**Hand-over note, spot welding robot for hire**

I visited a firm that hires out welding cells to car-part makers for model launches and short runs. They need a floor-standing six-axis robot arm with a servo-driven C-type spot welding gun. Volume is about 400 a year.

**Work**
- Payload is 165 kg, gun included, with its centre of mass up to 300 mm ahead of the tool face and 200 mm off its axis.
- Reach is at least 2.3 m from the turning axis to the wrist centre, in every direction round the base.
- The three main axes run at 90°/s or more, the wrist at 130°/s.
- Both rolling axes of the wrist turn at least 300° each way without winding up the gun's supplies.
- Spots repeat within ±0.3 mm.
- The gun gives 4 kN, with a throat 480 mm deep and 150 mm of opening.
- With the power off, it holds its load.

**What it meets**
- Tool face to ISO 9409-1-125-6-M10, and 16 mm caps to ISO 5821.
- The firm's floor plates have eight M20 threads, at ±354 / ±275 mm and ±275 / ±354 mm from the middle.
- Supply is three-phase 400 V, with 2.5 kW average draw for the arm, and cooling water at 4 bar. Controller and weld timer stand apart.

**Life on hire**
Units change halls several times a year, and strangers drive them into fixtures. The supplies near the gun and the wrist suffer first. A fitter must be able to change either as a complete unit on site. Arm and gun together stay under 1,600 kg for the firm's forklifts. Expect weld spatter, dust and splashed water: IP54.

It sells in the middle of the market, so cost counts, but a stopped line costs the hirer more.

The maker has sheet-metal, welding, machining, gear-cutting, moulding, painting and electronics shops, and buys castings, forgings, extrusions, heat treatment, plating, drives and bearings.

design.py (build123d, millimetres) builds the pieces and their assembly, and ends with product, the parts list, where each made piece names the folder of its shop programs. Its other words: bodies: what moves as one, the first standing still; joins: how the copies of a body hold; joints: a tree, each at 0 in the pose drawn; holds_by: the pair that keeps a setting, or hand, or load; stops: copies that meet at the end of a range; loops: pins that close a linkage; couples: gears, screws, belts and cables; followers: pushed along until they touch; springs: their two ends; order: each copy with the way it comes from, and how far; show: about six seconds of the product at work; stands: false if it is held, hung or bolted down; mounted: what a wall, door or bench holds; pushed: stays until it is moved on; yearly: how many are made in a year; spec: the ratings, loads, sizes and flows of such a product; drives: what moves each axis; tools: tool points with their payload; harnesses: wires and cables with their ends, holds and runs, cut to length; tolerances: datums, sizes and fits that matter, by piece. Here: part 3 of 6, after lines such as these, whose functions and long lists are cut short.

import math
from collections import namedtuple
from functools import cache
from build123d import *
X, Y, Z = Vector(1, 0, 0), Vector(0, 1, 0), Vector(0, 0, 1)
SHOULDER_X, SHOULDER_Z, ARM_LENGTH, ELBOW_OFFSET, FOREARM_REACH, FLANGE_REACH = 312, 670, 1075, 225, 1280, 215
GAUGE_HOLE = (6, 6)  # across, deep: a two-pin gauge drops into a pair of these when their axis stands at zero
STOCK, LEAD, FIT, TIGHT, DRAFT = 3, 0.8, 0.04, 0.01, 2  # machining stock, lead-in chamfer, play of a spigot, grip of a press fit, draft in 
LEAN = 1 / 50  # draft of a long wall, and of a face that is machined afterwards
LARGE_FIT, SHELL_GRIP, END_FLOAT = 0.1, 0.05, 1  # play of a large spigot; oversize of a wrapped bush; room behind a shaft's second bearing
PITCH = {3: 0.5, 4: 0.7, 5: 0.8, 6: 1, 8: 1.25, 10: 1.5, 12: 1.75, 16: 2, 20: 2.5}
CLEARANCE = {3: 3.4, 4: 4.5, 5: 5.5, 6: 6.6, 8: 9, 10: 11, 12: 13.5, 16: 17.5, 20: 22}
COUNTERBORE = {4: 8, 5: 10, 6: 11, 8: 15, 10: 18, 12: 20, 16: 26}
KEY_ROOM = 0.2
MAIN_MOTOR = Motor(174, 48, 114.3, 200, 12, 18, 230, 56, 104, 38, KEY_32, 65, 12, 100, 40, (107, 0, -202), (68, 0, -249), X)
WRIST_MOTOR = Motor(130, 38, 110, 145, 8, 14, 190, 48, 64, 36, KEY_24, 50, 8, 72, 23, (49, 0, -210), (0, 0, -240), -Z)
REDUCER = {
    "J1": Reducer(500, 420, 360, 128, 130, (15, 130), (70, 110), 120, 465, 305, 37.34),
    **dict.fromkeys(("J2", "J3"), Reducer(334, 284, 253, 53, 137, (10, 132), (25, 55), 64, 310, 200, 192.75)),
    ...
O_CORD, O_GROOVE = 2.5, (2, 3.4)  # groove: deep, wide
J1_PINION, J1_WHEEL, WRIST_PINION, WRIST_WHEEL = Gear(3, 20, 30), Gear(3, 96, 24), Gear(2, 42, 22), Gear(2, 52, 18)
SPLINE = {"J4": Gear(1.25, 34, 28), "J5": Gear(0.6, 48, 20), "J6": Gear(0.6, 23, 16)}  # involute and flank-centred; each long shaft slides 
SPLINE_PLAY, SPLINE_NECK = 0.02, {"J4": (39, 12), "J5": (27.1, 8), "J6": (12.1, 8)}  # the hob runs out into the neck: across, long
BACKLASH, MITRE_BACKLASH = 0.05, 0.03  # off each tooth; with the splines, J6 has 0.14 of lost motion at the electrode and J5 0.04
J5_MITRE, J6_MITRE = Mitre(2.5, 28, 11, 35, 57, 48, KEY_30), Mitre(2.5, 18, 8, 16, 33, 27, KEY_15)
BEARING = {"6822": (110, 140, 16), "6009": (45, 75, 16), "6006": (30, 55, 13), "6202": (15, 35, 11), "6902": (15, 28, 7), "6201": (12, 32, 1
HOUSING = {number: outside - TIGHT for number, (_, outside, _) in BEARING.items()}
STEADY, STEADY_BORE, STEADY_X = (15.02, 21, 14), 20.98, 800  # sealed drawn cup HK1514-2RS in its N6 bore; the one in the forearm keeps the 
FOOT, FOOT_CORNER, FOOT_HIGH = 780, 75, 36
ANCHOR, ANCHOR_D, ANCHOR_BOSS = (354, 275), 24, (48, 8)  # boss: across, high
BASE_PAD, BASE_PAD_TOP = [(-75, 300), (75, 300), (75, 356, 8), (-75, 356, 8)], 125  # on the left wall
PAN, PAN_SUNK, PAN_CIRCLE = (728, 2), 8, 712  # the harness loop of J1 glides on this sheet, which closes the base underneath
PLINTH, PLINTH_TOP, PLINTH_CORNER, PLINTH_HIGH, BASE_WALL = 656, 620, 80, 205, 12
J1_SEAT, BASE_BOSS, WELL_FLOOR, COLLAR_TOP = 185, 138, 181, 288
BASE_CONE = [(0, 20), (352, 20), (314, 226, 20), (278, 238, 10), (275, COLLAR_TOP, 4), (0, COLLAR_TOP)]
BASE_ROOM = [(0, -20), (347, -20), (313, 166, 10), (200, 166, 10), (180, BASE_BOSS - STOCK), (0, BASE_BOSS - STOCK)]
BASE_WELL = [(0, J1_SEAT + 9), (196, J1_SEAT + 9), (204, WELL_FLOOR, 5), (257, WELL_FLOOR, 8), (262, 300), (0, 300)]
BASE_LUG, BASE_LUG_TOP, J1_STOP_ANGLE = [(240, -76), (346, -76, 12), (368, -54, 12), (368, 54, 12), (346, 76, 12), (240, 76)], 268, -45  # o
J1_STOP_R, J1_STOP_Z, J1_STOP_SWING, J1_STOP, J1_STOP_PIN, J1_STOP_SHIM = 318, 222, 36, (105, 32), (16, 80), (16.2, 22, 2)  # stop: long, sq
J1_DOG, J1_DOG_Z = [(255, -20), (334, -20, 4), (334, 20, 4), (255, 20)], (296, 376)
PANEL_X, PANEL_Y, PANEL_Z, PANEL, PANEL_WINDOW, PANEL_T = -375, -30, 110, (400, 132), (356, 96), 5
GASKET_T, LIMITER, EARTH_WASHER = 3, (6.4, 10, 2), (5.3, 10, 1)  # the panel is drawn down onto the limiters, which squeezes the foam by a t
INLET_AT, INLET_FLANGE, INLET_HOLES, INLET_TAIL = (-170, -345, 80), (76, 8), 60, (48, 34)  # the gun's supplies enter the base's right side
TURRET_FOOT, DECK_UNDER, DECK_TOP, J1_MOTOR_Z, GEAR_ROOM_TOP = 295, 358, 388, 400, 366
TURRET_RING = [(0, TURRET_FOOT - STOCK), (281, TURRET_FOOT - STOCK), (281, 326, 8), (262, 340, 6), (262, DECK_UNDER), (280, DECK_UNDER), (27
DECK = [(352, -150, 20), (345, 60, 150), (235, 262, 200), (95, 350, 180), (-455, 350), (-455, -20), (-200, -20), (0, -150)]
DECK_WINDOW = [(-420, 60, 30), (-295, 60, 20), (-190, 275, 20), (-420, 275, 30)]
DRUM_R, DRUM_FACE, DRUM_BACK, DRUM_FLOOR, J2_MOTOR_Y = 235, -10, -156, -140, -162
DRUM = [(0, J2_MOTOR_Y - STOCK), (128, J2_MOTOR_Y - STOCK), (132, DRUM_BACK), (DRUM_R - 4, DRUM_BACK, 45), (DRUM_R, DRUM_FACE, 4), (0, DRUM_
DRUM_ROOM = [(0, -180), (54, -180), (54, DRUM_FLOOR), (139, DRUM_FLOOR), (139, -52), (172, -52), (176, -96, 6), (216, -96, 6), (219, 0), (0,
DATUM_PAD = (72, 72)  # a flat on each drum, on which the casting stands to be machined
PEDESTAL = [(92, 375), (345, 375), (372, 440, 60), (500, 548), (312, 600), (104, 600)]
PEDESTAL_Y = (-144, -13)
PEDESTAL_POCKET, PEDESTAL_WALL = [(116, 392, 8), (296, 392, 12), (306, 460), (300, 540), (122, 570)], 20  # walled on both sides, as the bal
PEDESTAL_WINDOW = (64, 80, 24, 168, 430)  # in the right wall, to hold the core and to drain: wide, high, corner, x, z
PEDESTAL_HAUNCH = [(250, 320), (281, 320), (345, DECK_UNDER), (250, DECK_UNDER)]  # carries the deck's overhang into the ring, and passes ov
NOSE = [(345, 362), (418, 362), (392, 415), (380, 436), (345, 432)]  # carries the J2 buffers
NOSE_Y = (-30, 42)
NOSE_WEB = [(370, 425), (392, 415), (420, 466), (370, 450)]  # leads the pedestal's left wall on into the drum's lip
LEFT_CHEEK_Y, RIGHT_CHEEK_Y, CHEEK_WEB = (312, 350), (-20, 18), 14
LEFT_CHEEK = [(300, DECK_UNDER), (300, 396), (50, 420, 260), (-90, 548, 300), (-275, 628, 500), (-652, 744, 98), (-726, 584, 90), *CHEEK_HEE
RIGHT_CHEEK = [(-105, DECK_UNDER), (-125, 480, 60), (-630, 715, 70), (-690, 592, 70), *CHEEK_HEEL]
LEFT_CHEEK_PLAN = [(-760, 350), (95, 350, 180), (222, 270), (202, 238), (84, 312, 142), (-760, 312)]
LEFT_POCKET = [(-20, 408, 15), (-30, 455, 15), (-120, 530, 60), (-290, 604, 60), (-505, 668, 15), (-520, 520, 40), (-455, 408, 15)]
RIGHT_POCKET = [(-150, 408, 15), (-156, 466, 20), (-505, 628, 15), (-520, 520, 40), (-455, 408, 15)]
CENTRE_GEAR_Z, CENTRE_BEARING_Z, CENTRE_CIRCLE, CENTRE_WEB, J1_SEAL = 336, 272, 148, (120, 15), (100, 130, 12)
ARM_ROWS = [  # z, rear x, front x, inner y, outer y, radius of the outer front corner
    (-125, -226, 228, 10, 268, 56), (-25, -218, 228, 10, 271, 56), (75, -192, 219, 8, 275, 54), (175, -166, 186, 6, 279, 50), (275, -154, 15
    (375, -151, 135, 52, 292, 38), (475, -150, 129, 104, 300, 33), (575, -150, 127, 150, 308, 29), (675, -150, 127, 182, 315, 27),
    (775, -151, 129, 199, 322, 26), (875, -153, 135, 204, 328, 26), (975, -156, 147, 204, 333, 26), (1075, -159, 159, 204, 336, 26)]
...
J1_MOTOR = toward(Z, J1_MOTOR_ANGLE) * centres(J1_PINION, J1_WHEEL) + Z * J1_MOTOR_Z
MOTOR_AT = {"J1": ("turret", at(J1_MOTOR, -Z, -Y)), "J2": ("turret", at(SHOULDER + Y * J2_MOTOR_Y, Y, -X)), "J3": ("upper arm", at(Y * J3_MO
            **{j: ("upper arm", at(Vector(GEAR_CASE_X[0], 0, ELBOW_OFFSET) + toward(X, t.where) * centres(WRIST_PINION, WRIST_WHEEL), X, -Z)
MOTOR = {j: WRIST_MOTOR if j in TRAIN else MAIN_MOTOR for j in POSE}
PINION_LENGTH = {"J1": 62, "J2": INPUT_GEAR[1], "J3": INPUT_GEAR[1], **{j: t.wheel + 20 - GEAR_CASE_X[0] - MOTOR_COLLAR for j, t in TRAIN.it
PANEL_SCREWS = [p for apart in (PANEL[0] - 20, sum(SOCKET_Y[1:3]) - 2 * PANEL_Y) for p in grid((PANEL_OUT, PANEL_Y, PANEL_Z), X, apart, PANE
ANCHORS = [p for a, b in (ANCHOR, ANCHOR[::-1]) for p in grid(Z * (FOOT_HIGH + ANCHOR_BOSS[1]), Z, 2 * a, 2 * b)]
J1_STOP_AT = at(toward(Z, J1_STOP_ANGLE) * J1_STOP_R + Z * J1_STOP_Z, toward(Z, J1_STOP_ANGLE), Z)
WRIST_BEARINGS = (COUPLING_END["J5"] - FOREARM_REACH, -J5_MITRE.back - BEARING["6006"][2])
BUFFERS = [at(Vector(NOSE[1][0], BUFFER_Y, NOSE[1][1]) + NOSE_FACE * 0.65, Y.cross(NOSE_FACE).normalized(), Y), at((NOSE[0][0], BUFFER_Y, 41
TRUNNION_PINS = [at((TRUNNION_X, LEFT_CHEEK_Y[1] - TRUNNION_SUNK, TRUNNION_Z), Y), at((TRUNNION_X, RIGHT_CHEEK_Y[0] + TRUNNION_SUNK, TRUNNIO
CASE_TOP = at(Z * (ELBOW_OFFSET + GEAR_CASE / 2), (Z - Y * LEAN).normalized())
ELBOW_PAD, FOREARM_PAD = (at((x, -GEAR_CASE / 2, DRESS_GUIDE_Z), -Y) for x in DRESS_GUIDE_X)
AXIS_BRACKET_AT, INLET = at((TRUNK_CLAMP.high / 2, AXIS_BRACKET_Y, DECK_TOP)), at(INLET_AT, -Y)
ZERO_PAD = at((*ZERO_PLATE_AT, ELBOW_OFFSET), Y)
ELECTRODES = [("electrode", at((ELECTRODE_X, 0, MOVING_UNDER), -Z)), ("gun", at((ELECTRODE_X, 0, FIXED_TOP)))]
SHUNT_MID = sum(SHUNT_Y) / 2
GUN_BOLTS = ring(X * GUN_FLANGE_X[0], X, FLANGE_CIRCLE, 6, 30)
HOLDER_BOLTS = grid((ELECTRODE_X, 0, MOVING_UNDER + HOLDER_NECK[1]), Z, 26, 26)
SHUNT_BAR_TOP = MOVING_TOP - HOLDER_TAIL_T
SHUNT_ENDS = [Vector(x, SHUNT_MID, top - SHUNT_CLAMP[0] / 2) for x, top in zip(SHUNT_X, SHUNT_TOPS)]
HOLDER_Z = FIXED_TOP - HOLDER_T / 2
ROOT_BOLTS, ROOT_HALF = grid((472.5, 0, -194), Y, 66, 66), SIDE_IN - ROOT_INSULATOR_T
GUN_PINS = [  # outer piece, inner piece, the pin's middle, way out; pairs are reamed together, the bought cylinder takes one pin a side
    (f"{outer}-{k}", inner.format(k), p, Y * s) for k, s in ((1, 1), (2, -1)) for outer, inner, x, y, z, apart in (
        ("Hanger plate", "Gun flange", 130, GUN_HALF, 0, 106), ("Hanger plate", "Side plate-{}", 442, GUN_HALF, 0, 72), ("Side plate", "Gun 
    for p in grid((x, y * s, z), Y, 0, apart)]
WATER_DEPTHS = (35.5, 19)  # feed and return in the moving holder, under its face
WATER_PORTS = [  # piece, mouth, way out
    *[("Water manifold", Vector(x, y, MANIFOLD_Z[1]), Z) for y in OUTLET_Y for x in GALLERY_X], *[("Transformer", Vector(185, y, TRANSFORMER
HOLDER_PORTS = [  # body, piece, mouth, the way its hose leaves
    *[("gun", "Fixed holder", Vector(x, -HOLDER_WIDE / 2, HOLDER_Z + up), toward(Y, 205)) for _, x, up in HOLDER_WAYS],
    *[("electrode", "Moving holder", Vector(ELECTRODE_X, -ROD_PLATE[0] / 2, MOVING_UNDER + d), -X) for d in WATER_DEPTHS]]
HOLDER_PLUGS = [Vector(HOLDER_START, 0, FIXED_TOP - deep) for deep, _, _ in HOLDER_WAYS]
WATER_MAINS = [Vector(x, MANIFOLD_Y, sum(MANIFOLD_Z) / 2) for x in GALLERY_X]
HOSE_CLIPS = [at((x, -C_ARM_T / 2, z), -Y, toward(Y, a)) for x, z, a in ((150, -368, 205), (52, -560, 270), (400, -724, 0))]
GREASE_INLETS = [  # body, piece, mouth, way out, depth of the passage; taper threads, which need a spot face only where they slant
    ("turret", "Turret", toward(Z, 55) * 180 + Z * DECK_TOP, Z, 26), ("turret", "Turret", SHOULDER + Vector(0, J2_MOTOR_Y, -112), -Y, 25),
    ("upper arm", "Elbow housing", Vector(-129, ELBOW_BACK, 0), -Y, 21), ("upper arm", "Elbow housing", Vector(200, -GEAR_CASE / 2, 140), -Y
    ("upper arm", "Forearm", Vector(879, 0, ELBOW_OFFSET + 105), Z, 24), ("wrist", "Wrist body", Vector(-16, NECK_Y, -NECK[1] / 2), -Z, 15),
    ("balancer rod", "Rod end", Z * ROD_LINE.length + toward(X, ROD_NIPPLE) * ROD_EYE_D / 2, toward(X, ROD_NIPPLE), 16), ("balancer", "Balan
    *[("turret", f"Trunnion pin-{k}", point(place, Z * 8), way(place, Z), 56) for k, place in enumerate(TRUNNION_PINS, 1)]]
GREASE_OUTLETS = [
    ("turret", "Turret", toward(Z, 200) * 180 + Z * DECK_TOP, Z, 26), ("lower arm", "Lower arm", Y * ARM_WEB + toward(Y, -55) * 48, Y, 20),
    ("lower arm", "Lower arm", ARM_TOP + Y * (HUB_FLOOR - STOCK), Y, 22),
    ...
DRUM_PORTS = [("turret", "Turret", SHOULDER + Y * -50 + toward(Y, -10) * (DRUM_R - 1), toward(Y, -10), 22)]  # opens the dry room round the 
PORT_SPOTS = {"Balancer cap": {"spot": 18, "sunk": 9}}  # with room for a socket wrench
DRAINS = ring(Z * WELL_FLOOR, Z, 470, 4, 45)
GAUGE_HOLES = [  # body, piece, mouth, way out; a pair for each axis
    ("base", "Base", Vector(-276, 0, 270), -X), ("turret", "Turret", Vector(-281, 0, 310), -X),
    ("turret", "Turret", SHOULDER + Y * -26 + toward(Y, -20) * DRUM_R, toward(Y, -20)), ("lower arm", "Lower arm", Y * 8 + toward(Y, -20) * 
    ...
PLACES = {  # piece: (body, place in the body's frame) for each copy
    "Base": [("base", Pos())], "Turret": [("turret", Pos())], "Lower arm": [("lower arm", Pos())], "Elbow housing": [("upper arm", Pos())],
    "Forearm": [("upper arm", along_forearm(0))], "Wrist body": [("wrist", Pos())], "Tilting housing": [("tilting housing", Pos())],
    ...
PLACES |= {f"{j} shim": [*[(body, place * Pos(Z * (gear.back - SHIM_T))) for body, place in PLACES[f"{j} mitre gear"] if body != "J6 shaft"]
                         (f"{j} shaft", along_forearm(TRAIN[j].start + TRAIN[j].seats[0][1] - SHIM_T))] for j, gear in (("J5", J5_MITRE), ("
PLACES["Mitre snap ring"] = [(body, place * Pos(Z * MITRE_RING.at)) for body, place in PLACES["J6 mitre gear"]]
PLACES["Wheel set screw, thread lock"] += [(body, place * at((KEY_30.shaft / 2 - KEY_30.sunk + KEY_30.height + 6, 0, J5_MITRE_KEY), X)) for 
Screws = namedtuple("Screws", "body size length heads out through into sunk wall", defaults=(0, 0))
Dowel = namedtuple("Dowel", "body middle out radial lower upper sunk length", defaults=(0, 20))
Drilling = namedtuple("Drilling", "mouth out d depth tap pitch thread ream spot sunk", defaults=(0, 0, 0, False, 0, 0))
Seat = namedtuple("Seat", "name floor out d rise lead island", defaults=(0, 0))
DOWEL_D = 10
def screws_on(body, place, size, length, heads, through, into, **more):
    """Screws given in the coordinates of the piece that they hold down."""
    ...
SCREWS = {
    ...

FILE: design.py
    "Shunt screw": [*[Screws(body, 8, 35, grid(p + out * thick, X, 20, 0), out, [(piece, thick), ("Shunt", SHUNT_T)], f"Shunt clamp-{k}", wall=SHUNT_CLAMP[1]) for k, (p, (body, piece, thick, out)) in enumerate(
                        zip(SHUNT_ENDS, (("gun", "Moving conductor", SHUNT_X[0] - MOVING_CONDUCTOR[0][0], -X), ("electrode", "Shunt bar", SHUNT_BAR_T, X))), 1)],
                    Screws("electrode", 8, 35, grid((592, SHUNT_MID, SHUNT_BAR_TOP - SHUNT_BAR_T), Z, 20, 0), -Z, [("Shunt bar", SHUNT_BAR_T)], "Moving holder", wall=HOLDER_TAIL_T)],
    "Moving holder bolt, thread lock": [Screws("electrode", 5, 50, [p - Z * HOLDER_SLEEVE[4] for p in HOLDER_BOLTS], -Z,
                                               [(None, HOLDER_SLEEVE[4]), ("Moving holder", HOLDER_T - HOLDER_NECK[1], 7.2), ("Holder insulator", INSULATOR_T)], "Gun cylinder rod")],
    "Fixed holder bolt": [Screws("gun", 8, 45, [Vector(x, C_ARM_T / 2, HOLDER_Z - 27) for x in (505, 531, 557)], Y, [("C arm", (C_ARM_T - NOSE_SLIT[0]) / 2), (None, NOSE_SLIT[0])], "C arm",
                                 wall=(C_ARM_T - NOSE_SLIT[0]) / 2)],
    "Hose clip screw, thread lock": [screws_on("gun", place, 4, 10, [(0, HOSE_CLIP / 2 + 7, 3)], [(f"Hose clip-{k}", 3)], "C arm") for k, place in enumerate(HOSE_CLIPS, 1)],
}
DOWELS = [  # each clocks the upper piece on the lower one, in which it is pressed
    Dowel("base", Vector(115, 0, J1_SEAT), Z, X, "Base", "J1 reducer carrier"),
    Dowel("turret", Vector(REDUCER["J1"].case_circle / 2, 0, TURRET_FOOT), Z, X, "J1 reducer case", "Turret"),
    Dowel("lower arm", Vector(0, 0, 78), -Y, Z, "Lower arm", "J2 reducer carrier"),
    Dowel("lower arm", ARM_TOP + Vector(0, J3_FACE, 70), -Y, Z, "Lower arm", "J3 reducer carrier"),
    Dowel("upper arm", Vector(GEAR_CASE_X[2], 0, ELBOW_OFFSET + FOREARM_CIRCLE / 2), X, Z, "Elbow housing", "Forearm"),
    Dowel("wrist", X * J4_FACE + toward(X, 51) * REDUCER["J4"].carrier_circle / 2, X, toward(X, 51), "J4 reducer carrier", "Wrist body"),
    Dowel("gun", Vector(-2, FLANGE_CIRCLE / 2, 0), X, Y, "Tool flange", "Rotary joint rotor", 2),
    Dowel("gun", Vector(GUN_FLANGE_FOOT + 2, -FLANGE_CIRCLE / 2, 0), -X, Y, "Gun flange", "Insulating disc", 2),  # opposite the rotary joint's, so that no steel bridges the disc
    Dowel("gun", Vector(-FLANGE_T - 2, 30, 0), X, Y, "J6 reducer carrier", "Tool flange", 2),
    Dowel("gun", Vector(ROTARY_T - 2, FLANGE_CIRCLE / 2, 0), X, Y, "Rotary joint rotor", "Insulating disc", 2),
]


def tapped(mouth, out, size, thread, depth=0, pitch=0, **more):
    pitch = pitch or PITCH[size]
    return Drilling(Vector(mouth), out, round(size - pitch + 0.01, 1), depth or thread + 2 * pitch, size, pitch, thread, **more)


OTHER_HOLES = [  # body, piece, drilling
    *[("base", "Base", Drilling(p - Z * 2, Z, ANCHOR_D, p.Z + STOCK, spot=40, sunk=3)) for p in ANCHORS],
    *[(body, piece, tapped(p, out, 10, 9, depth, 1, **PORT_SPOTS.get(piece, {}))) for body, piece, p, out, depth in GREASE_INLETS + GREASE_OUTLETS + DRUM_PORTS],
    *[("base", "Base", Drilling(p, Z, 9, 18)) for p in DRAINS],
    *[("upper arm", "Elbow housing", tapped(p, Y, 8, 10)) for p in grid((EQUIPMENT_HOLES[0], GEAR_CASE / 2 + STOCK, EQUIPMENT_HOLES[1]), Y, *EQUIPMENT_HOLES[2:])],
    ("base", "Base", Drilling(INLET.position, -Y, INLET_TAIL[0] + 2, 42)),
    *[("base", "Panel gasket", Drilling(Vector(PANEL_X, p.Y, p.Z), X, LIMITER[1], GASKET_T + 1)) for p in PANEL_SCREWS],
    *[("turret", "Turret", tapped((-438, y, DECK_TOP), Z, 16, DECK_TOP - DECK_UNDER + 5)) for y in (44, 290)],  # for the transport brackets
    *[("gun", piece, tapped(p, out, FITTING.thread, 9, 18, FITTING.pitch)) for piece, p, out in WATER_PORTS],
    *[(body, piece, hole) for (body, piece, p, _), off in zip(HOLDER_PORTS, (-1.4, 0, 0, 0))
      for hole in (Drilling(p + Z * off, -Y, FITTING.bore, 1 - p.Y), tapped(p, -Y, FITTING.thread, 8, 9.5, FITTING.pitch))],
    *[("gun", "Fixed holder", hole) for p, end in zip(HOLDER_PLUGS, (HOLDER_REACH, HOLDER_REACH - 5))
      for hole in (tapped(p, -X, 8, 9, HOLDER_STEPS[0], 1), Drilling(p + X * HOLDER_STEPS[0], -X, 6, HOLDER_STEPS[1] - HOLDER_STEPS[0]), Drilling(p + X * HOLDER_STEPS[1], -X, 5, end - HOLDER_STEPS[1]))],
    *[("gun", "Water manifold", tapped(p, -Y, MAIN_FITTING.thread, 12, 70, MAIN_FITTING.pitch)) for p in WATER_MAINS],
    *[(body, piece, hole) for (body, place), piece, feed in zip(ELECTRODES, ("Moving holder", "Fixed holder"), (WATER_DEPTHS[0], HOLDER_WAYS[0][0]))
      for hole in (tapped(point(place, Z * -SHANK_RELIEF[1]), way(place, Z), 16, 13.5, 17, 1.5, spot=SHANK_PORT, sunk=SHANK_RELIEF[1]),
                   Drilling(place.position, way(place, Z), *WATER_TUBE_SEAT), Drilling(point(place, Z * -WATER_TUBE_SEAT[1]), way(place, Z), 4, feed - WATER_TUBE_SEAT[1]))],
    *[("turret", "Turret", tapped(place.position, way(place, Z), 8, 15)) for place in BUFFERS],
    *[(body, f"{j} wheel", tapped((place.position.X, t.hub[0] / 2, ELBOW_OFFSET), Y, 5, 11)) for (j, t), (body, place) in zip(TRAIN.items(), PLACES["Wheel set screw, thread lock"])],
    ("J5 input", "J5 mitre gear-2", tapped(point(J5_INPUT, (J5_MITRE.hub / 2, 0, J5_MITRE_KEY)), way(J5_INPUT, X), 5, 8)),
    ("upper arm", "Elbow housing", Drilling(Vector(TRAIN["J6"].start + BEARING["6902"][2], 0, ELBOW_OFFSET), -X, 24, 8)),
    *[("gun", "Gun flange", Drilling(p, X, 13, GUN_FLANGE_X[0] - GUN_FLANGE_FOOT + 1, spot=GUN_SLEEVE[3] + 1, sunk=GUN_FLANGE_X[2] - GUN_FLANGE_X[0])) for p in GUN_BOLTS],
    *[("gun", piece, Drilling(p + Y * y, Y, ROOT_SLEEVE[1] + play, thick + 1, ream=not play)) for p in ROOT_BOLTS for piece, y, thick, play in (
        ("Side plate", GUN_HALF, SIDE_T, 0), ("Root insulator", SIDE_IN, ROOT_INSULATOR_T, 0.5), ("Root shim", ROOT_HALF, ROOT_SHIM_T, 1),
        ("Root block", ROOT_HALF - ROOT_SHIM_T, ROOT_HALF - ROOT_T / 2, 0), ("C arm", ROOT_T / 2, ROOT_T, 0),
        ("Fixed conductor", -ROOT_T / 2, ROOT_HALF - ROOT_T / 2, 2))],
    ("gun", "C arm", Drilling(Vector(C_ARM_NOSE, 0, HOLDER_Z), X, HOLDER_D, C_ARM_NOSE - HOLDER_START + 3)),  # the holder is slid and turned in it until the caps meet
    *[("gun", piece, Drilling(mouth, out, GUN_PIN[0], SIDE_T + 1, ream=True)) for outer, inner, p, out in GUN_PINS
      for piece, mouth in ((outer, p + out * (HANGER_T if "Hanger" in outer else SIDE_T)), (inner, p - out * (HEAD_SHIM_T if inner == "Gun flange" else 0))) if not piece.endswith("-2")],
    *[("gun", "Head shim", Drilling(p, out, GUN_PIN[0] + 1, HEAD_SHIM_T + 1)) for outer, inner, p, out in GUN_PINS if (outer, inner) == ("Hanger plate-1", "Gun flange")],
    *[(body, piece, Drilling(p, out, *GAUGE_HOLE, ream=True)) for body, piece, p, out in GAUGE_HOLES],
    ("wrist", "Wrist body", Drilling(Vector(WRIST_REAR + 6, WRIST_R, 0), Y, 5, 1)),  # the mark that the zero plate's notch points at
    ("base", "Base", Drilling(point(J1_STOP_AT, Z * 50), way(J1_STOP_AT, Z), J1_STOP_PIN[0], J1_STOP_PIN[1] + 7, ream=True)),
    ("J1 stop", "J1 stop", Drilling(point(J1_STOP_AT, Z * J1_STOP[1] / 2), way(J1_STOP_AT, Z), J1_STOP_PIN[0] + 0.5, J1_STOP[1] + 1)),
    ("turret", "Trunnion pin", Drilling(point(TRUNNION_PINS[0], (0, TRUNNION_BUSH[0] / 2, -46)), way(TRUNNION_PINS[0], Y), 5, TRUNNION_BUSH[0] + 1)),  # leads the grease into the bush
    *[("balancer", "Balancer case", tapped((0, LIFTING_BOSS[1], z), Y, 12, 19)) for z in LIFTING_BOSSES],
    *[("balancer", "Balancer case", tapped(p, -Z, 10, 19)) for p in ring(Z * CASE_REAR, Z, JACK_CIRCLE, 4, 45)],
    *[("balancer rod", piece, tapped(Z * (ROD_REAR + ROD_LENGTH), out, ROD_STUD[0], ROD_STUD[1] / 2 + 1)) for piece, out in (("Balancer rod", Z), ("Rod end", -Z))],
    ("lower arm", "Lower arm", Drilling(CRANK - Y * ROD_BEARING[2] / 2, Y, 25, 36, ream=True)),
    *[("J5 shaft", "J5 shaft", Drilling(Vector(TRAIN["J5"].end, 0, ELBOW_OFFSET), X, d, TRAIN["J5"].end - x, ream=ream)) for d, x, ream in ((STEADY_BORE, STEADY_X, True), (21.5, STEADY_X + STEADY[2] + 2, False))],
    ("tilting housing", "Tilting housing", Drilling(Vector(IDLER_X, GEAR_FLOOR, 0), -Y, IDLER_SPIGOT[0], HAND_GAP[0] - GEAR_FLOOR + 2, ream=True)),
]


def o_ring_seat(mouth, out, spigot):
    """A shallow counterbore round a spigot, which the spigot's flange closes."""
    return Seat("O-ring seat", mouth - out * O_GROOVE[0], out, spigot + 2 * O_GROOVE[1], O_GROOVE[0])


J2_AXIS, J3_AXIS = (lambda y: SHOULDER + Y * y), (lambda y: ARM_TOP + Y * y)
FACE, RIDGE = STOCK + 1, STOCK + 2  # depth of a facing cut; stock on the parting of a face with draft
SEATS = {  # what is milled on each casting and on the rod end, in its own coordinates and in the order of cutting
    "Base": [Seat("foot", Vector(), -Z, 1100, FACE), Seat("pan recess", Z * PAN_SUNK, -Z, PAN[0] + 4, PAN_SUNK),
             Seat("guard tube face", Z * BASE_BOSS, -Z, 372, FACE), o_ring_seat(Z * BASE_BOSS, -Z, J1_SEAL[0]),
             Seat("pad", Z * (J1_SEAT + 6), Z, 410, FACE), Seat("carrier seat", Z * J1_SEAT, Z, REDUCER["J1"].carrier, 6, LEAD), Seat("guard tube bore", Z * (BASE_BOSS - 1), Z, J1_SEAL[0], J1_SEAT - BASE_BOSS + 1, LEAD)],
    "Turret": [Seat("foot", Z * TURRET_FOOT, -Z, 572, FACE), Seat("J1 spigot bore", Z * (TURRET_FOOT + 24), -Z, REDUCER["J1"].body, 24, LEAD),
               Seat("centre bearing seat", Z * (GEAR_ROOM_TOP + BEARING["6822"][2] + END_FLOAT), -Z, BEARING["6822"][1] + FIT / 2, BEARING["6822"][2] + END_FLOAT, LEAD),
               Seat("seal seat", Z * (J1_MOTOR_Z + FACE), -Z, J1_SEAL[1], J1_MOTOR_Z + FACE - GEAR_ROOM_TOP - BEARING["6822"][2] - END_FLOAT, LEAD),
               Seat("J1 motor face", J1_MOTOR, Z, 236, FACE), Seat("J1 motor pilot", J1_MOTOR - Z * 8, Z, MAIN_MOTOR.pilot, 8, LEAD),
               Seat("J2 flange face", J2_AXIS(-REDUCER["J2"].ear[1]), Y, 352, FACE), Seat("J2 spigot bore", J2_AXIS(-135), Y, REDUCER["J2"].body, 80, LEAD),
               Seat("J2 motor face", J2_AXIS(J2_MOTOR_Y), -Y, 270, FACE), Seat("J2 motor pilot", J2_AXIS(J2_MOTOR_Y + 8), -Y, MAIN_MOTOR.pilot, 8, LEAD),
               *[seat for p in TRUNNION_PINS for seat in (Seat("trunnion recess", p.position, way(p, Z), 88, TRUNNION_SUNK + 1), Seat("trunnion bore", point(p, Z * -35), way(p, Z), TRUNNION_BUSH[0], 35, LEAD))]],
    "Lower arm": [Seat("shoulder face", Y * ARM_FACE, -Y, 2 * DRUM_R + 10, FACE), Seat("J2 carrier seat", Vector(), -Y, REDUCER["J2"].carrier, -ARM_FACE, LEAD),
                  Seat("elbow face", J3_AXIS(HUB_FACE), -Y, 2 * HUB_R + 8, FACE), Seat("J3 carrier seat", J3_AXIS(J3_FACE), -Y, REDUCER["J3"].carrier, J3_FACE - HUB_FACE, LEAD),
                  Seat("stop face", Vector(0, HUB_FACE, J3_STOP_Z), -Y, J3_STOP_BOSS + 10, FACE), Seat("stop seat", Vector(0, HUB_FACE + J3_STOP_SPIGOT[1], J3_STOP_Z), -Y, *J3_STOP_SPIGOT, LEAD),
                  Seat("pocket floor", J3_AXIS(HUB_FLOOR), Y, 2 * HUB_POCKET_R - 10, FACE),
                  Seat("crank pin face", Vector(CRANK_X, CRANK_FACE, CRANK_Z), Y, 100, FACE), Seat("crank pin bore", Vector(CRANK_X, CRANK_FACE - 77, CRANK_Z), Y, 48, 77, LEAD)],
    "Balancer case": [Seat("mouth", Z * CASE_MOUTH, Z, 2 * CASE_R + 10, FACE), Seat("cap seat", Z * (CASE_MOUTH - 48), Z, CASE_BORE, 48, LEAD),
                      Seat("plug seat", Z * (CASE_REAR + 2 + CASE_PLUG[1]), -Z, CASE_PLUG[0], 12),
                      *[seat for s in (1, -1) for seat in (Seat("trunnion face", X * s * CASE_BOSS, X * s, 90, FACE), Seat("bush seat", X * s * (CASE_BOSS - TRUNNION_BUSH[2]), X * s, TRUNNION_BUSH[1], TRUNNION_BUSH[2], LEAD))]],
    "Rod end": [Seat("bearing seat", -Z, Z, ROD_BEARING[1] - SHELL_GRIP, ROD_BEARING[2] + 1, LEAD)],

    "Elbow housing": [Seat("J3 flange face", Y * J3_SEAT_Y, Y, 340, FACE), Seat("J3 spigot bore", Y * 106, Y, REDUCER["J3"].body, J3_SEAT_Y - 106, LEAD),
                      Seat("J3 motor face", Y * J3_MOTOR_Y, -Y, 228, FACE), Seat("J3 motor pilot", Y * (J3_MOTOR_Y + 8), -Y, MAIN_MOTOR.pilot, 8, LEAD),
                      Seat("forearm face", Vector(GEAR_CASE_X[2], 0, ELBOW_OFFSET), X, 270, FACE), o_ring_seat(Vector(GEAR_CASE_X[2], 0, ELBOW_OFFSET), X, GEAR_CASE_MOUTH),
                      Seat("forearm pilot", Vector(GEAR_CASE_X[2] - 12, 0, ELBOW_OFFSET), X, GEAR_CASE_MOUTH, 12 - O_GROOVE[0], LEAD),
                      *[Seat(f"{j} motor face", MOTOR_AT[j][1].position, -X, 172, FACE) for j in TRAIN],
                      *[Seat(f"{j} motor pilot", MOTOR_AT[j][1].position + X * 8, -X, WRIST_MOTOR.pilot, 8, LEAD) for j in TRAIN],
                      Seat("outboard face", Vector(GEAR_CASE_X[0], 0, ELBOW_OFFSET), -X, 44, FACE),
                      Seat("outboard seat", Vector(TRAIN["J6"].start + BEARING["6902"][2], 0, ELBOW_OFFSET), -X, HOUSING["6902"], TRAIN["J6"].start + BEARING["6902"][2] - GEAR_CASE_X[0], LEAD)],
    "Forearm": [Seat("spigot end", Z * FOREARM_BEARING, -Z, 170, FACE), Seat("flange face", Z * GEAR_CASE_X[2], -Z, 270, FOREARM_SPIGOT, LEAD, GEAR_CASE_MOUTH - LARGE_FIT),
                Seat("bearing seat", Z * (FOREARM_BEARING + BEARING["6009"][2]), -Z, HOUSING["6009"], BEARING["6009"][2], LEAD), Seat("rear seal seat", Z * (J4_SEAL_X[0] + J4_SEAL[2]), -Z, J4_SEAL[1], 12, LEAD),
                Seat("tip", Z * FOREARM_TIP, Z, 224, FACE), Seat("J4 spigot bore", Z * (FOREARM_TIP - 26), Z, REDUCER["J4"].body, 26, LEAD), Seat("front seal seat", Z * J4_SEAL_X[1], Z, J4_SEAL[1], 21, LEAD),
                Seat("bolt face", Z * (GEAR_CASE_X[2] + FOREARM_FLANGE[1]), Z, 270, 6, LEAD, FOREARM_CIRCLE - 22)],
    "Wrist body": [Seat("rear face", X * WRIST_REAR, -X, 2 * WRIST_R + 10, FACE), Seat("J4 carrier seat", X * J4_FACE, -X, REDUCER["J4"].carrier, J4_FACE - WRIST_REAR, LEAD),
                   Seat("rear bearing seat", X * (WRIST_BEARINGS[0] + 13 + END_FLOAT), -X, HOUSING["6006"], WRIST_BEARINGS[0] + 13 + END_FLOAT - J4_FACE, LEAD),
                   Seat("cap passage", X * (WRIST_NOSE + 0.5), X, WRIST_CAP[0] + 5, 30), Seat("cap seat", X * -20, X, WRIST_CAP[0], WRIST_NOSE + 20.5, LEAD + 0.5),
                   Seat("front bearing entry", X * (WRIST_BEARINGS[1] + 14), X, BEARING["6006"][1] + 0.2, 4), Seat("front bearing seat", X * WRIST_BEARINGS[1], X, HOUSING["6006"], 14),
                   Seat("J5 carrier face", Y * J5_FACE, Y, 166, FACE), Seat("J5 pilot", Y * 22, Y, J5_PILOT, J5_FACE - 22, LEAD),
                   Seat("cross housing face", Y * WRIST_RIGHT, -Y, 96, FACE), Seat("cross housing pilot", Y * -22, -Y, CROSS_PILOT, -22 - WRIST_RIGHT, LEAD)],
    "Tilting housing": [Seat("J5 flange face", Y * HAND_LEFT, Y, 2 * HAND_RING_R + 4, 22), Seat("J5 spigot bore", Y * (HAND_GAP[1] - 1), Y, REDUCER["J5"].body, HAND_LEFT - HAND_GAP[1] + 1, LEAD),
                        Seat("J6 flange face", X * HAND_FRONT, X, 2 * HAND_R + 14, RIDGE + 1), Seat("J6 spigot bore", X * (HAND_FRONT - 24), X, REDUCER["J6"].body, 24, LEAD),
                        Seat("cover face", Vector(45, HAND_RIGHT, 0), -Y, 240, RIDGE + 1),
                        Seat("seal seat", Y * (GEAR_FLOOR + CHEEK_SEAL[2]), -Y, *CHEEK_SEAL[1:], LEAD),
                        Seat("layshaft bore", Vector(LAYSHAFT_X, CROSS_BEARINGS[0], 0), -Y, HOUSING["6202"], CROSS_BEARINGS[0] - GEAR_FLOOR, 0.3), Seat("hub passage", Vector(LAYSHAFT_X, -26, 0), -Y, 30, 7)],
}


def piece_and_number(copy):
    """A copy's piece and number; a bare name means the first copy."""
    piece, _, number = copy.rpartition("-")
    return (piece, int(number)) if number.isdigit() else (copy, 1)


def places(piece):
    return [FRAME[body] * place for body, place in PLACES[piece]]


@cache
def holes_of(piece):
    """Every drilled hole of a piece, in its own coordinates."""
    found = list(OTHER_HOLES)
    for s in (s for sets in SCREWS.values() for s in sets):
        for head in s.heads:
            down = 0
            for copy, thick, *size in s.through:
                spot = dict(spot=COUNTERBORE[s.size], sunk=s.sunk) if s.sunk and not down else {}
                found.append((s.body, copy, Drilling(head - s.out * down, s.out, size[0] if size else CLEARANCE[s.size], thick + 1, **spot)))
                down += thick
            thread = s.wall + 2.5 * PITCH[s.size] if s.wall else s.length - down + 2 * PITCH[s.size]
            found.append((s.body, s.into, tapped(head - s.out * down, s.out, s.size, thread)))
    for d in DOWELS:
        face = d.middle + d.out * d.sunk
        found += [(d.body, d.lower, Drilling(face, d.out, DOWEL_D, d.length / 2 + d.sunk + 1, ream=True)), (d.body, d.upper, Drilling(face, -d.out, DOWEL_D, d.length / 2 + 3, ream=True))]
    holes = {}
    for body, copy, hole in found:
        if copy and piece_and_number(copy)[0] == piece:
            inward = places(piece)[piece_and_number(copy)[1] - 1].inverse() * FRAME[body]
            hole = hole._replace(mouth=point(inward, hole.mouth), out=way(inward, hole.out))
            holes.setdefault((*(round(v, 1) for v in hole.mouth), hole.d), hole)
    return list(holes.values())


PLACES |= {name: [(s.body, Location(Plane(head, z_dir=s.out))) for s in sets for head in s.heads] for name, sets in SCREWS.items()}
PLACES["Dowel"] = [(d.body, at(d.middle - d.out * d.length / 2, d.out, d.radial)) for d in DOWELS]


# ================================================================ features
def sketch(plane, corners):
    """A polygon on a plane, with its corners rounded."""
    with BuildSketch(plane) as outline:
        with BuildLine():
            Polyline([c[:2] for c in corners], close=True)
        make_face()
        for u, v, radius in (c for c in corners if len(c) > 2):
            fillet(outline.vertices().sort_by_distance((u, v, 0))[0], radius)
    return outline.sketch


def across(axis, height):
    """The sketch plane square to an axis: (x, y) for Z, (x, z) for Y, (y, z) for X."""
    return Plane(axis * height, x_dir=toward(axis, 0), z_dir=-Y if axis.Y else axis)


def box(u0, u1, v0, v1, radius=0):
    return [(u, v, radius)[:3 if radius else 2] for u, v in ((u0, v0), (u1, v0), (u1, v1), (u0, v1))]


def centred(wide, high, radius=0, u=0, v=0):
    return box(u - wide / 2, u + wide / 2, v - high / 2, v + high / 2, radius)


def drafted(start, parting, end, low, high, radius=0, lean=LEAN):
    """An outline with u along the pull, which spans from low to high on the parting and narrows toward both ends."""
    a, b = (parting - start) * lean, (end - parting) * lean
    r = [radius] if radius else []
    return [(start, low + a, *r), (parting, low), (end, low + b, *r), (end, high - b, *r), (parting, high), (start, high - a, *r)]


def swapped(corners):
    return [(v, u, *rest) for u, v, *rest in corners]


def pad(corners, axis, start, end, mode=Mode.ADD):
    """Extrudes an outline along an axis."""
    return extrude(sketch(across(axis, start), corners), amount=end - start, dir=axis, mode=mode)


def turn(corners, axis=Z, origin=(0, 0, 0), mode=Mode.ADD):
    """Revolves an outline of (radius, height) about an axis."""
    side = toward(axis, 250)
    return revolve(sketch(Plane(origin, x_dir=side, z_dir=side.cross(axis)), corners), Axis(origin, axis), mode=mode)


def boss(foot, axis, d, high, mode=Mode.ADD):
    with BuildSketch(Plane(foot, z_dir=axis)) as circle:
        Circle(d / 2)
    return extrude(circle.sketch, amount=high, mode=mode)


def hexagon(flats):
    return [tuple(toward(Z, 60 * k) * flats / math.sqrt(3))[:2] for k in range(6)]


def sleeve(bore, outside, length, start=0):
    return box(bore / 2, outside / 2, start, start + length)


@cache
def cutter(corners):
    with BuildPart() as tool:
        turn(corners)
    return tool.part


def drill_point(d):
    """Height of a 118 degree twist drill's point."""
    return 0.3 * d


def drill(piece):
    """Drills, counterbores and taps all holes of a piece."""
    tools = []
    for h in holes_of(piece):
        top = [(0, h.sunk), (h.spot / 2, h.sunk), (h.spot / 2, 0)] if h.sunk else [(0, 0)]
        thread = [(h.tap / 2, 0), (h.tap / 2, -h.thread), (h.d / 2, -h.thread)] if h.tap else [(h.d / 2, 0)]
        tools.append(Location(Plane(h.mouth, z_dir=h.out)) * cutter((*top, *thread, (h.d / 2, -h.depth), (0, -h.depth - drill_point(h.d)))))
    add(tools, mode=Mode.SUBTRACT)


def machine(piece):
    """Mills the faces and seats of a casting, each with its lead-in."""
    for s in SEATS[piece]:
        r, inner = s.d / 2, s.island / 2
        if s.island:
            outline = [(inner, 0), (r, 0), (r, s.rise), (inner - s.lead, s.rise), (inner, s.rise - s.lead)]
        else:
            outline = [(0, 0), (r, 0), *([(r, s.rise - s.lead), (r + s.lead, s.rise)] if s.lead else [(r, s.rise)]), (0, s.rise)]
        add(Location(Plane(s.floor, z_dir=s.out)) * cutter(tuple(outline)), mode=Mode.SUBTRACT)


def turned(outline, piece=None):
    """A piece that is one revolve, with its holes."""
    with BuildPart() as part:
        turn(outline)
        if piece:
            drill(piece)
    return part.part


def plate(outline, axis, start, end, piece):
    """A piece that is one extrusion, with its holes."""
    with BuildPart() as part:
        pad(outline, axis, start, end)
        drill(piece)
    return part.part


def circlip_groove(number, face, inward):
    clip = CIRCLIP[number]
    turn(sleeve(clip.bore, clip.outside, inward * (clip.thick + CIRCLIP_PLAY), face + inward * (clip.at - CIRCLIP_PLAY)), mode=Mode.SUBTRACT)


def mitre_groove(apex, outward, clip=MITRE_RING):
    turn(sleeve(clip.bore, clip.outside, outward * (clip.thick + CIRCLIP_PLAY), apex + outward * (clip.at - CIRCLIP_PLAY)), mode=Mode.SUBTRACT)


def keyway_top(key):
    return key.shaft / 2 - key.sunk + key.height + KEY_ROOM


def keyway(key, start, end):
    pad(box(0, keyway_top(key), -key.width / 2, key.width / 2), Z, start, end, Mode.SUBTRACT)


def key_shape(key, middle, mode):
    """A round-ended key on the +x side of its shaft, or its seat."""
    with BuildSketch(Plane((key.shaft / 2 - key.sunk, 0, middle), x_dir=Z, z_dir=X)) as slot:
        SlotOverall(key.length, key.width)
    extrude(slot.sketch, amount=key.height, mode=mode)


def half_tooth(module, teeth, radius, backlash):
    """Half the angle, in radians, that a 20 degree involute tooth spans at a radius."""
    pitch_r, pressure = module * teeth / 2, math.radians(20)
    roll = math.acos(min(pitch_r * math.cos(pressure) / radius, 1))
    return (math.pi * module / 2 - backlash) / (2 * pitch_r) + math.tan(pressure) - pressure - math.tan(roll) + roll


def tip_radius(gear):
    return gear.module * (gear.teeth / 2 + 1)


def tooth_gap(gear, backlash):
    """The section of one gap, on +x."""
    m, z = gear.module, gear.teeth
    root, over = m * (z / 2 - 1.25), tip_radius(gear) + 0.2
    foot = max(root, m * z / 2 * math.cos(math.radians(20)))

    def flank(radius, side):
        return toward(Z, side * math.degrees(math.pi / z - half_tooth(m, z, radius, backlash))) * radius

    with BuildSketch() as gap:
        with BuildLine():
            for side in (1, -1):
                Spline([flank(foot + (over - foot) * k / 4, side) for k in range(5)])
                if foot > root:
                    Line(flank(root, side), flank(foot, side))
            Line(flank(root, 1), flank(root, -1))
            Polyline(flank(over, 1), X * (over + m), flank(over, -1))
        make_face()
    return gap.sketch


def tooth_gaps(gear, start, backlash=BACKLASH):
    """Cuts the gaps of a spur gear; a tooth stands on +x."""
    gap = tooth_gap(gear, backlash)
    with BuildSketch(Plane.XY.offset(start)) as gaps:
        with PolarLocations(0, gear.teeth, 180 / gear.teeth):
            add(gap)
    extrude(gaps.sketch, amount=gear.width, dir=Z, mode=Mode.SUBTRACT)


def spline_end(j, face, inward, flats=None):
    """Cuts the spline on a shaft's end, and the neck behind it."""
    spline, (neck, long) = SPLINE[j], SPLINE_NECK[j]
    shoulder = face + inward * spline.width
    with BuildSketch(Plane.XY.offset(shoulder)) as groove:
        Circle(tip_radius(spline) + 1)
        if flats:
            RegularPolygon(flats / 2, 8, major_radius=False, rotation=22.5, mode=Mode.SUBTRACT)
        else:
            Circle(neck / 2, mode=Mode.SUBTRACT)
    extrude(groove.sketch, amount=inward * long, mode=Mode.SUBTRACT)
    tooth_gaps(spline, min(face, shoulder), SPLINE_PLAY)


def pear(plane, radii, apart):
    """Two circles along the plane's x, joined by their tangents."""
    lean = toward(Z, math.degrees(math.acos((radii[0] - radii[1]) / apart)))
    a, b = lean * radii[0], lean * radii[1] + X * apart
    with BuildSketch(plane) as outline:
        with BuildLine():
            Line(a, b)
            ThreePointArc(b, (apart + radii[1], 0), (b.X, -b.Y))
            Line((b.X, -b.Y), (a.X, -a.Y))
            ThreePointArc((a.X, -a.Y), (-radii[0], 0), a)
        make_face()
    return outline.sketch


def level(edges, axis, height):
    """The edges that lie in one plane square to an axis."""
    return [e for e in edges if all(abs((e @ t).dot(axis) - height) < 0.01 for t in (0, 0.3, 0.6, 1))]


# ================================================================ castings
@cache
def base_casting():
    lean = math.tan(math.radians(DRAFT))
    with BuildPart() as base:
        extrude(sketch(across(Z, -STOCK), centred(FOOT, FOOT, FOOT_CORNER)), amount=FOOT_HIGH + STOCK, taper=DRAFT)
        fillet(level(base.edges(), Z, FOOT_HIGH), 6)
        with BuildPart() as plinth:
            loft([sketch(across(Z, z), centred(side, side, PLINTH_CORNER)) for z, side in ((20, PLINTH), (PLINTH_HIGH, PLINTH_TOP))])
            fillet(level(plinth.edges(), Z, PLINTH_HIGH), 12)
        turn(BASE_CONE)
        for p in ANCHORS:
            turn([(0, -12), (ANCHOR_BOSS[0] / 2 + 3, -12), (ANCHOR_BOSS[0] / 2, 0, 2), (0, 0)], Z, p)
        extrude(sketch(across(Z, 20), BASE_PAD), amount=BASE_PAD_TOP - 20, taper=2 * DRAFT)
        extrude(sketch(radial(J1_STOP_ANGLE, PLINTH_HIGH - 14), BASE_LUG), amount=BASE_LUG_TOP - PLINTH_HIGH + 14, taper=2 * DRAFT)
        swing = math.radians(J1_STOP_SWING)
        lips = 2 * (BASE_LUG_TOP - J1_STOP_Z) * math.tan(swing) + J1_STOP[1] / math.cos(swing)
        loft([sketch(radial(J1_STOP_ANGLE, z), centred(J1_STOP[1] + room, wide, 2, J1_STOP_R)) for z, room, wide in ((J1_STOP_Z - 19, 4, 24), (BASE_LUG_TOP, 8, lips))], mode=Mode.SUBTRACT)
        for axis, face, u, z, (wide, high) in ((X, PANEL_X, PANEL_Y, PANEL_Z, PANEL), (Y, INLET_AT[1], INLET_AT[0], INLET_AT[2], [INLET_FLANGE[0]] * 2)):  # connector box and inlet boss
            half, top = wide / 2 + 4, z + high / 2 + 4
            pad([(u - half - lean * top, 20), (u + half + lean * top, 20), (u + half, top, 10), (u - half, top, 10)], axis, face, -280)
        with BuildPart(mode=Mode.SUBTRACT):
            loft([sketch(across(Z, z), centred(side - 2 * BASE_WALL, side - 2 * BASE_WALL, PLINTH_CORNER - BASE_WALL)) for z, side in ((-20, PLINTH + 8), (PLINTH_HIGH - 14, PLINTH_TOP + 2))])
            turn([(0, 100), (270, 100), (275, PLINTH_HIGH), (0, PLINTH_HIGH)], mode=Mode.SUBTRACT)
            turn(BASE_ROOM)
            pad(centred(*PANEL_WINDOW, 8, PANEL_Y, PANEL_Z), X, PANEL_X - 10, -270)
        turn(BASE_WELL, mode=Mode.SUBTRACT)
        boss(Z * 100, Z, 100 - 2 * STOCK, 120, Mode.SUBTRACT)
    return base.part


def cheek(outline, y, pocket, pocket_y, plan=None):
    with BuildPart() as wall:
        pad(outline, Y, 200 if plan else y[0], y[1])
        fillet([e for side in y for e in level(wall.edges(), Y, side) if e.center().Z > DECK_UNDER + 0.1], 12 if plan else 8)
        if plan:
            pad(plan, Z, 300, 800, Mode.INTERSECT)
        pad(pocket, Y, *pocket_y, Mode.SUBTRACT)
    return wall.part


@cache
def turret_casting():
    with BuildPart() as turret:
        turn(TURRET_RING)
        with BuildPart() as deck:
            pad(DECK, Z, DECK_UNDER, DECK_TOP)
            pad(DECK_WINDOW, Z, DECK_UNDER, DECK_TOP, Mode.SUBTRACT)
        add(cheek(LEFT_CHEEK, LEFT_CHEEK_Y, LEFT_POCKET, (LEFT_CHEEK_Y[0], LEFT_CHEEK_Y[1] - CHEEK_WEB), LEFT_CHEEK_PLAN))
        add(cheek(RIGHT_CHEEK, RIGHT_CHEEK_Y, RIGHT_POCKET, (RIGHT_CHEEK_Y[0] + CHEEK_WEB, RIGHT_CHEEK_Y[1])))
        with BuildPart() as pedestal:
            pad(PEDESTAL, Y, *PEDESTAL_Y)
            fillet([e for e in level(pedestal.edges(), Y, PEDESTAL_Y[0]) if DECK_TOP < e.center().Z < 560], 20)
            pad(PEDESTAL_POCKET, Y, PEDESTAL_Y[0] + PEDESTAL_WALL, PEDESTAL_Y[1] - PEDESTAL_WALL, Mode.SUBTRACT)
            pad(centred(*PEDESTAL_WINDOW), Y, PEDESTAL_Y[0], PEDESTAL_Y[0] + PEDESTAL_WALL, Mode.SUBTRACT)
        with BuildPart():
            turn(PEDESTAL_HAUNCH)
            pad(box(0, 400, *PEDESTAL_Y), Z, TURRET_FOOT, DECK_UNDER, Mode.INTERSECT)
        turn(DRUM, Y, SHOULDER)
        pad(NOSE, Y, *NOSE_Y)
        pad(NOSE_WEB, Y, NOSE_Y[0], PEDESTAL_Y[1])
        extrude(sketch(radial(J1_STOP_ANGLE + 180, J1_DOG_Z[0]), J1_DOG), amount=J1_DOG_Z[1] - J1_DOG_Z[0])
        pad(centred(*DATUM_PAD, 8, SHOULDER_X, -52), Z, SHOULDER_Z + DRUM_R - 10, SHOULDER_Z + DRUM_R)
        boss(Z * DECK_UNDER, Z, 152, J1_MOTOR_Z - DECK_UNDER)
        pad(centred(MAIN_MOTOR.square + 4, MAIN_MOTOR.square + 4, 28, J1_MOTOR.X, J1_MOTOR.Y), Z, DECK_UNDER, J1_MOTOR_Z + STOCK)
        turn(DRUM_ROOM, Y, SHOULDER, Mode.SUBTRACT)
        spigot = REDUCER["J1"].body / 2
        turn([(0, 280), (spigot - STOCK, 280), (spigot - STOCK, 317), (spigot + 2, 322), (spigot + 2, GEAR_ROOM_TOP, 3), (61, GEAR_ROOM_TOP), (61, 420), (0, 420)], mode=Mode.SUBTRACT)
        boss(TRUNNION - Y * 200, Y, TRUNNION_BUSH[0] - 2 * STOCK, 400, Mode.SUBTRACT)
        boss(J1_MOTOR + Z * 10, -Z, MAIN_MOTOR.pilot - 2 * STOCK, 50, Mode.SUBTRACT)
    return turret.part


def arm_section(row, wall=0):
    """A rounded box whose sides fall away from the parting at x = 0."""
    z, rear, front, inner, outer, full = row
    rear, front, inner, outer, r, lean = rear + wall, front - wall, inner + wall, outer - wall, ARM_CORNER - wall, math.tan(math.radians(1.2))
    return sketch(across(Z, z), [(front, inner + lean * front, r), (front, outer - lean * front, full - wall), (0, outer), (rear, outer + lean * rear, r), (rear, inner - lean * rear, r), (0, inner)])


@cache
def arm_room(wall=ARM_WALL):
    with BuildPart() as room:
        loft([arm_section(row, wall) for row in ARM_ROWS])
        pad(centred(800, 800), Z, -100, ARM_LENGTH - 118, Mode.INTERSECT)
        boss(ARM_TOP, Y, 2 * HUB_R - 6, 400, Mode.SUBTRACT)
    return room.part


def shoulder_face(under=0):
    return Plane(Y * SHOULDER_HUB, x_dir=toward(Z, SHOULDER_TILT), z_dir=toward(Z, 90 + SHOULDER_TILT)).offset(-under)


@cache
def shoulder_bowl(wall=0):
    """The shoulder hub's outside, or with a wall the room in it."""
    with BuildPart() as bowl:
        turn(sleeve(0, 2 * (DRUM_R - wall), 250, -40), Y)
        split(bisect_by=shoulder_face(wall), keep=Keep.BOTTOM)
        fillet(bowl.edges().filter_by(GeomType.ELLIPSE), SHOULDER_ROUND - wall)
        turn(ARM_FLOOR if wall else sleeve(0, 3 * DRUM_R, -60, ARM_FACE - STOCK), Y, mode=Mode.SUBTRACT)
    return bowl.part


@cache
def arm_beam():
    """The hollow beam, whose outer wall runs on past the mouth as the balancer's finger."""
    with BuildPart() as beam:
        loft([arm_section(row) for row in ARM_ROWS])
        pad(ARM_MOUTH, Y, -20, 400, Mode.SUBTRACT)
        cut = beam.faces().filter_by(lambda f: f.geom_type in (GeomType.PLANE, GeomType.CYLINDER) and f.center().Z < 300)
        fillet(cut.edges().filter_by(GeomType.LINE, reverse=True), MOUTH_ROUND)
        with BuildPart(mode=Mode.SUBTRACT):
            add(arm_room())
            pad([(FINGER_INNER, -200), (FINGER_INNER, 250), (300, 400), (400, 400), (400, -200)], X, -300, 300, Mode.SUBTRACT)  # the outer wall thickens into the finger
            with BuildPart(mode=Mode.SUBTRACT):
                pad(ARM_BULKHEAD, Y, 0, 300)
                pad(centred(*BULKHEAD_WINDOW), Z, 0, 300, Mode.SUBTRACT)
            with Locations(ARM_DISH):
                Sphere(ARM_DISH_R + ARM_WALL, mode=Mode.SUBTRACT)
        pad(ARM_FORK, Y, -20, FINGER_INNER, Mode.SUBTRACT)
    return beam.part

@cache
def lower_arm_casting():
    with BuildPart() as arm:
        add(shoulder_bowl())
        with BuildPart() as lug:
            pad(FRONT_LUG, Y, *LUG_Y)
            fillet(level(lug.edges(), Y, LUG_Y[1]), 8)
        pad(REAR_LUG, Y, *LUG_Y)
        with BuildPart():
            pad(ARM_HEEL, Y, 0, FINGER_INNER)
            pad(ARM_HEEL_SIDE, X, -DRUM_R, 0, Mode.INTERSECT)
        add(arm_beam())
        with Locations(ARM_DISH):
            Sphere(ARM_DISH_R, mode=Mode.SUBTRACT)
        add(shoulder_bowl(ARM_WALL), mode=Mode.SUBTRACT)
        eye = shoulder_face(ARM_WALL / 2)
        boss(eye.origin - eye.z_dir * 8, eye.z_dir, 2 * SHOULDER_EYE, 30, Mode.SUBTRACT)
        with Locations(eye):
            Torus(SHOULDER_EYE, SHOULDER_BEAD)
        turn(ARM_RELIEF, Y, mode=Mode.SUBTRACT)
        pad(SHOULDER_POST, X, SHOULDER_CLAMP[0] - SHOULDER_POST_T, SHOULDER_CLAMP[0])
        pad(CLEVIS_RIB, Y, EAR_Y[0], FINGER_INNER + 8)
        pad(CLEVIS_EAR, Y, *EAR_Y)
        boss((CRANK_X, EAR_Y[1], CRANK_Z), Y, *EAR_BOSS)
        boss((CRANK_X, CRANK_FACE + STOCK, CRANK_Z), -Y, 88, 79)
        boss((CRANK_X, CRANK_FACE + FACE, CRANK_Z), -Y, 48 - 2 * STOCK, 82, Mode.SUBTRACT)
        turn(ARM_HUB, Y, ARM_TOP)
        turn(HUB_POCKET, Y, ARM_TOP, Mode.SUBTRACT)
        turn(HUB_RELIEF, Y, ARM_TOP, Mode.SUBTRACT)
        pad(HUB_WINDOW, Z, ARM_LENGTH - HUB_R - 20, ARM_LENGTH - 90, Mode.SUBTRACT)
        boss((0, HUB_FACE - STOCK, J3_STOP_Z), Y, J3_STOP_BOSS, 44)
        pad(centred(*ARM_PAD), Y, *ARM_PAD_Y)
        for (x, y, z), high in zip(ARM_CLAMPS, (58, 20)):
            pad(centred(TRUNK_CLAMP.wide + 6, TRUNK_CLAMP.long + 6, 8, x, z), Y, y, y + high)
            pad(centred(*HAND_HOLE, x, z), Y, -5, y - TRUNK_CLAMP.high, Mode.SUBTRACT)
    return arm.part


def gear_case(wall, rear, front):
    """The elbow's gear case: square behind, round toward the forearm. Its room widens forward, to leave the core box."""
    half, mouth, corner = GEAR_CASE / 2 - wall, FOREARM_FLANGE[0] + 4 - 5 * wall, GEAR_CASE_CORNER - wall
    squares = [sketch(across(X, x), [(y, ELBOW_OFFSET + side * (h + y * LEAN), corner) for y, side in ((-h, -1), (h, -1), (h, 1), (-h, 1))])
               for x, h in ((rear, half - wall / 4), (GEAR_CASE_X[1] - wall / 2, half))]
    return [*squares, sketch(across(X, front), centred(mouth, mouth, mouth / 2 - 2, 0, ELBOW_OFFSET))]


def clamp_shelf():
    """The elbow clamp's seat slopes down from the parting."""
    (long, lip), down = CLAMP_SHELF, toward(X, -ELBOW_CLAMP_TILT)
    top, low = (ELBOW_CLAMP + down * s for s in ((ELBOW_PARTING - ELBOW_CLAMP.Y) / down.Y, lip))
    with BuildPart() as shelf:
        pad([(top.Y - 20, low.Z), (top.Y, top.Z), (low.Y, low.Z), (low.Y, low.Z - 5, 2), (top.Y, low.Z - 8)], X, ELBOW_CLAMP.X - long, ELBOW_CLAMP.X + long)
        pad(swapped(drafted(0, ELBOW_PARTING, GUSSET_LEFT, ELBOW_CLAMP.X - long / 2, ELBOW_CLAMP.X + long / 2)), Z, ELBOW_OFFSET, top.Z + 1, Mode.INTERSECT)
    return shelf.part


@cache
def elbow_housing_casting():
    (rear, shoulder, front), rim = GEAR_CASE_X, J3_SEAT_Y + STOCK
    (top, _, right), _, (tip, _, _) = GUSSET
    with BuildPart() as elbow:
        loft([sketch(across(Z, z), swapped(drafted(y, ELBOW_PARTING, GUSSET_LEFT, x - GUSSET_WALL, x, 8, 1.5 * LEAN))) for z, x, y in GUSSET], ruled=True)
        pad([*[(x - 12, z) for z, x, _ in GUSSET], (rear + 10, 0), (rear + 10, top)], Y, ELBOW_PARTING - 2, ELBOW_PARTING - 2 + GUSSET_WEB)
        pad([(0, 86), (ELBOW_PARTING, 84), (ELBOW_PARTING, top), (0, top)], X, shoulder - 8, front - 16)  # the case's floor runs on into the gusset
        pad(drafted(right - 1, ELBOW_PARTING, GUSSET_LEFT + 1, tip + 0.5, top - 0.5), X, 0, front + 1, Mode.INTERSECT)
        loft(gear_case(0, rear - STOCK, front + STOCK), ruled=True)
        extrude(sketch(across(Y, rim), ELBOW_LUG), amount=rim - GUSSET_LEFT, taper=DRAFT)
        extrude(sketch(across(Y, rim), LUG_POCKET), amount=-LUG_POCKET_DEEP, taper=DRAFT, mode=Mode.SUBTRACT)
        extrude(sketch(across(Y, rim), LUG_ROOT), amount=18, taper=-DRAFT)
        add(clamp_shelf())
        pad(EQUIPMENT_PAD, Y, GEAR_CASE / 2 - 30, GEAR_CASE / 2 + STOCK)
        extrude(sketch(Plane(CASE_TOP).offset(ELBOW_COUPLER[2]), COUPLER_RIB), amount=-18)
        loft(gear_case(GEAR_CASE_WALL, rear + 18, front - 30), ruled=True, mode=Mode.SUBTRACT)
        turn(ELBOW_DRUM, Y)
        pad(centred(20, DATUM_PAD[0], 8, ELBOW_PARTING), X, -ELBOW_R - 1, 10 - ELBOW_R)
        turn(ELBOW_ROOM, Y, mode=Mode.SUBTRACT)
        boss((front + 10, 0, ELBOW_OFFSET), -X, GEAR_CASE_MOUTH - 2 * STOCK, 50, Mode.SUBTRACT)
        for j in TRAIN:
            boss(MOTOR_AT[j][1].position - X * FACE, X, WRIST_MOTOR.pilot - 2 * STOCK, 24, Mode.SUBTRACT)
    return elbow.part


@cache
def forearm_casting():
    inward = along_forearm(0).inverse()
    with BuildPart() as forearm:
        turn(FOREARM_OUTSIDE)
        loft([sketch(Plane(inward * FOREARM_PAD).offset(-down), centred(*(size + 2 * down * LEAN for size in DRESS_POST), 8)) for down in (0, GEAR_CASE / 2)])
        extrude(sketch(Plane(inward * ZERO_PAD), centred(ZERO_PLATE[0] + 2, ZERO_PLATE[1] + 1, 4)), amount=-12)
        turn(FOREARM_INSIDE, mode=Mode.SUBTRACT)
    return forearm.part


@cache
def wrist_body_casting():
    with BuildPart() as wrist:
        turn(WRIST_FLANGE, X)
        pad(centred(*NECK, NECK_CORNER, NECK_Y), X, -250, WRIST_NOSE)
        turn([(0, 20), (REDUCER["J5"].carrier / 2, 20, 6), (REDUCER["J5"].carrier / 2, J5_FACE + STOCK), (0, J5_FACE + STOCK)], Y)
        boss(Y * (WRIST_RIGHT - STOCK), Y, 84, 35)
        turn(WRIST_ROOM, X, mode=Mode.SUBTRACT)
        bolts = SCREWS["J4 carrier bolt"][0]
        for head in bolts.heads:
            boss(head + X * bolts.sunk, X, *BOLT_POCKET, Mode.SUBTRACT)
        boss(Y * 22, Y, J5_PILOT - 2 * STOCK, 40, Mode.SUBTRACT)
        boss(Y * -22, -Y, CROSS_PILOT - 2 * STOCK, 40, Mode.SUBTRACT)
    return wrist.part


def transfer_room(less=0):
    return pear(across(Y, GEAR_FLOOR - less), [r - less for r in TRANSFER_ROOM_R], LAYSHAFT_X)


@cache
def tilting_housing_casting():
    """Parted on z = 0, through both of its axes."""
    reach = HAND_THROAT[-1][1] + 1
    with BuildPart() as hand:
        turn([(0, 50), (72, 50), (HAND_R, 105, 40), (HAND_R, 170), (0, 170)], X)
        pad(swapped(drafted(-reach, 0, reach, 50, HAND_FRONT + RIDGE)), Y, -reach, reach, Mode.INTERSECT)
        for radii, apart, low, high in (((HAND_RING_R, 66), 92, HAND_GAP[1] - 1, HAND_LEFT + RIDGE), (CHEEK_R, LAYSHAFT_X, HAND_RIGHT - RIDGE, HAND_GAP[0] + 1)):
            with BuildPart():
                extrude(pear(across(Y, low - 1), radii, apart), amount=high - low + 2, dir=Y)
                pad(swapped(drafted(-reach, 0, reach, low, high)), X, -reach, 170, Mode.INTERSECT)
        with BuildPart(mode=Mode.SUBTRACT):
            pad(HAND_THROAT, Y, -reach, reach)
            pad(swapped(drafted(-reach, 0, reach, *HAND_GAP, lean=-LEAN)), X, -reach, 170, Mode.INTERSECT)
        boss(Y * HAND_LEFT, -Y, REDUCER["J5"].carrier + 6, HAND_LEFT - CARRIER_RELIEF_Y, Mode.SUBTRACT)
        pad(MITRE_ROOM, Y, *MITRE_ROOM_Y, Mode.SUBTRACT)
        turn(HAND_ROOM, X, mode=Mode.SUBTRACT)
        boss(Y * (HAND_GAP[1] - 1), Y, REDUCER["J5"].body - 2 * STOCK, 60, Mode.SUBTRACT)
        boss(Y * (HAND_GAP[0] + 1), -Y, CHEEK_HOLE, 30, Mode.SUBTRACT)
        extrude(transfer_room(STOCK), amount=50, dir=-Y, mode=Mode.SUBTRACT)
    return hand.part


@cache
def balancer_case_casting():
    with BuildPart() as case:
        turn(CASE_OUTSIDE)
        for z in LIFTING_BOSSES:
            turn([(0, CASE_R - 9), (LIFTING_BOSS[0] / 2, CASE_R - 9), (LIFTING_BOSS[0] / 2 - 5, LIFTING_BOSS[1], 2), (0, LIFTING_BOSS[1])], Y, Z * z)
        turn(CASE_INSIDE, mode=Mode.SUBTRACT)
        for side in (1, -1):
            boss(X * side * (CASE_BOSS + STOCK), X * -side, 80, 30)
    return case.part


def machined(casting, piece):
    with BuildPart() as part:
        add(casting)
        machine(piece)
        drill(piece)
    return part.part


def make_base():
    return machined(base_casting(), "Base")


def make_turret():
    return machined(turret_casting(), "Turret")


def make_lower_arm():
    return machined(lower_arm_casting(), "Lower arm")


def make_balancer_case():
    return machined(balancer_case_casting(), "Balancer case")


def make_elbow_housing():
    return machined(elbow_housing_casting(), "Elbow housing")


def make_forearm():
    return machined(forearm_casting(), "Forearm")


def make_wrist_body():
    return machined(wrist_body_casting(), "Wrist body")


def make_tilting_housing():
    with BuildPart() as hand:
        add(tilting_housing_casting())
        extrude(transfer_room(), amount=50, dir=-Y, mode=Mode.SUBTRACT)
        machine("Tilting housing")
        drill("Tilting housing")
    return hand.part


# ================================================================ gears and shafts
def bored(bore, length, outside):
    """A turned outline: the outside's corners, closed by a bore with a lead-in at each end."""
    r = bore / 2
    return [(r + LEAD, 0), *outside, (r + LEAD, length), (r, length - LEAD), (r, LEAD)]


def pinion_outline(j):
    gear, key, length = (J1_PINION if j == "J1" else WRIST_PINION), MOTOR[j].key, PINION_LENGTH[j]
    hub = key.shaft / 2 + 9
    return bored(key.shaft, length, [(hub, 0), (hub, length - gear.width), (tip_radius(gear), length - gear.width), (tip_radius(gear), length)])
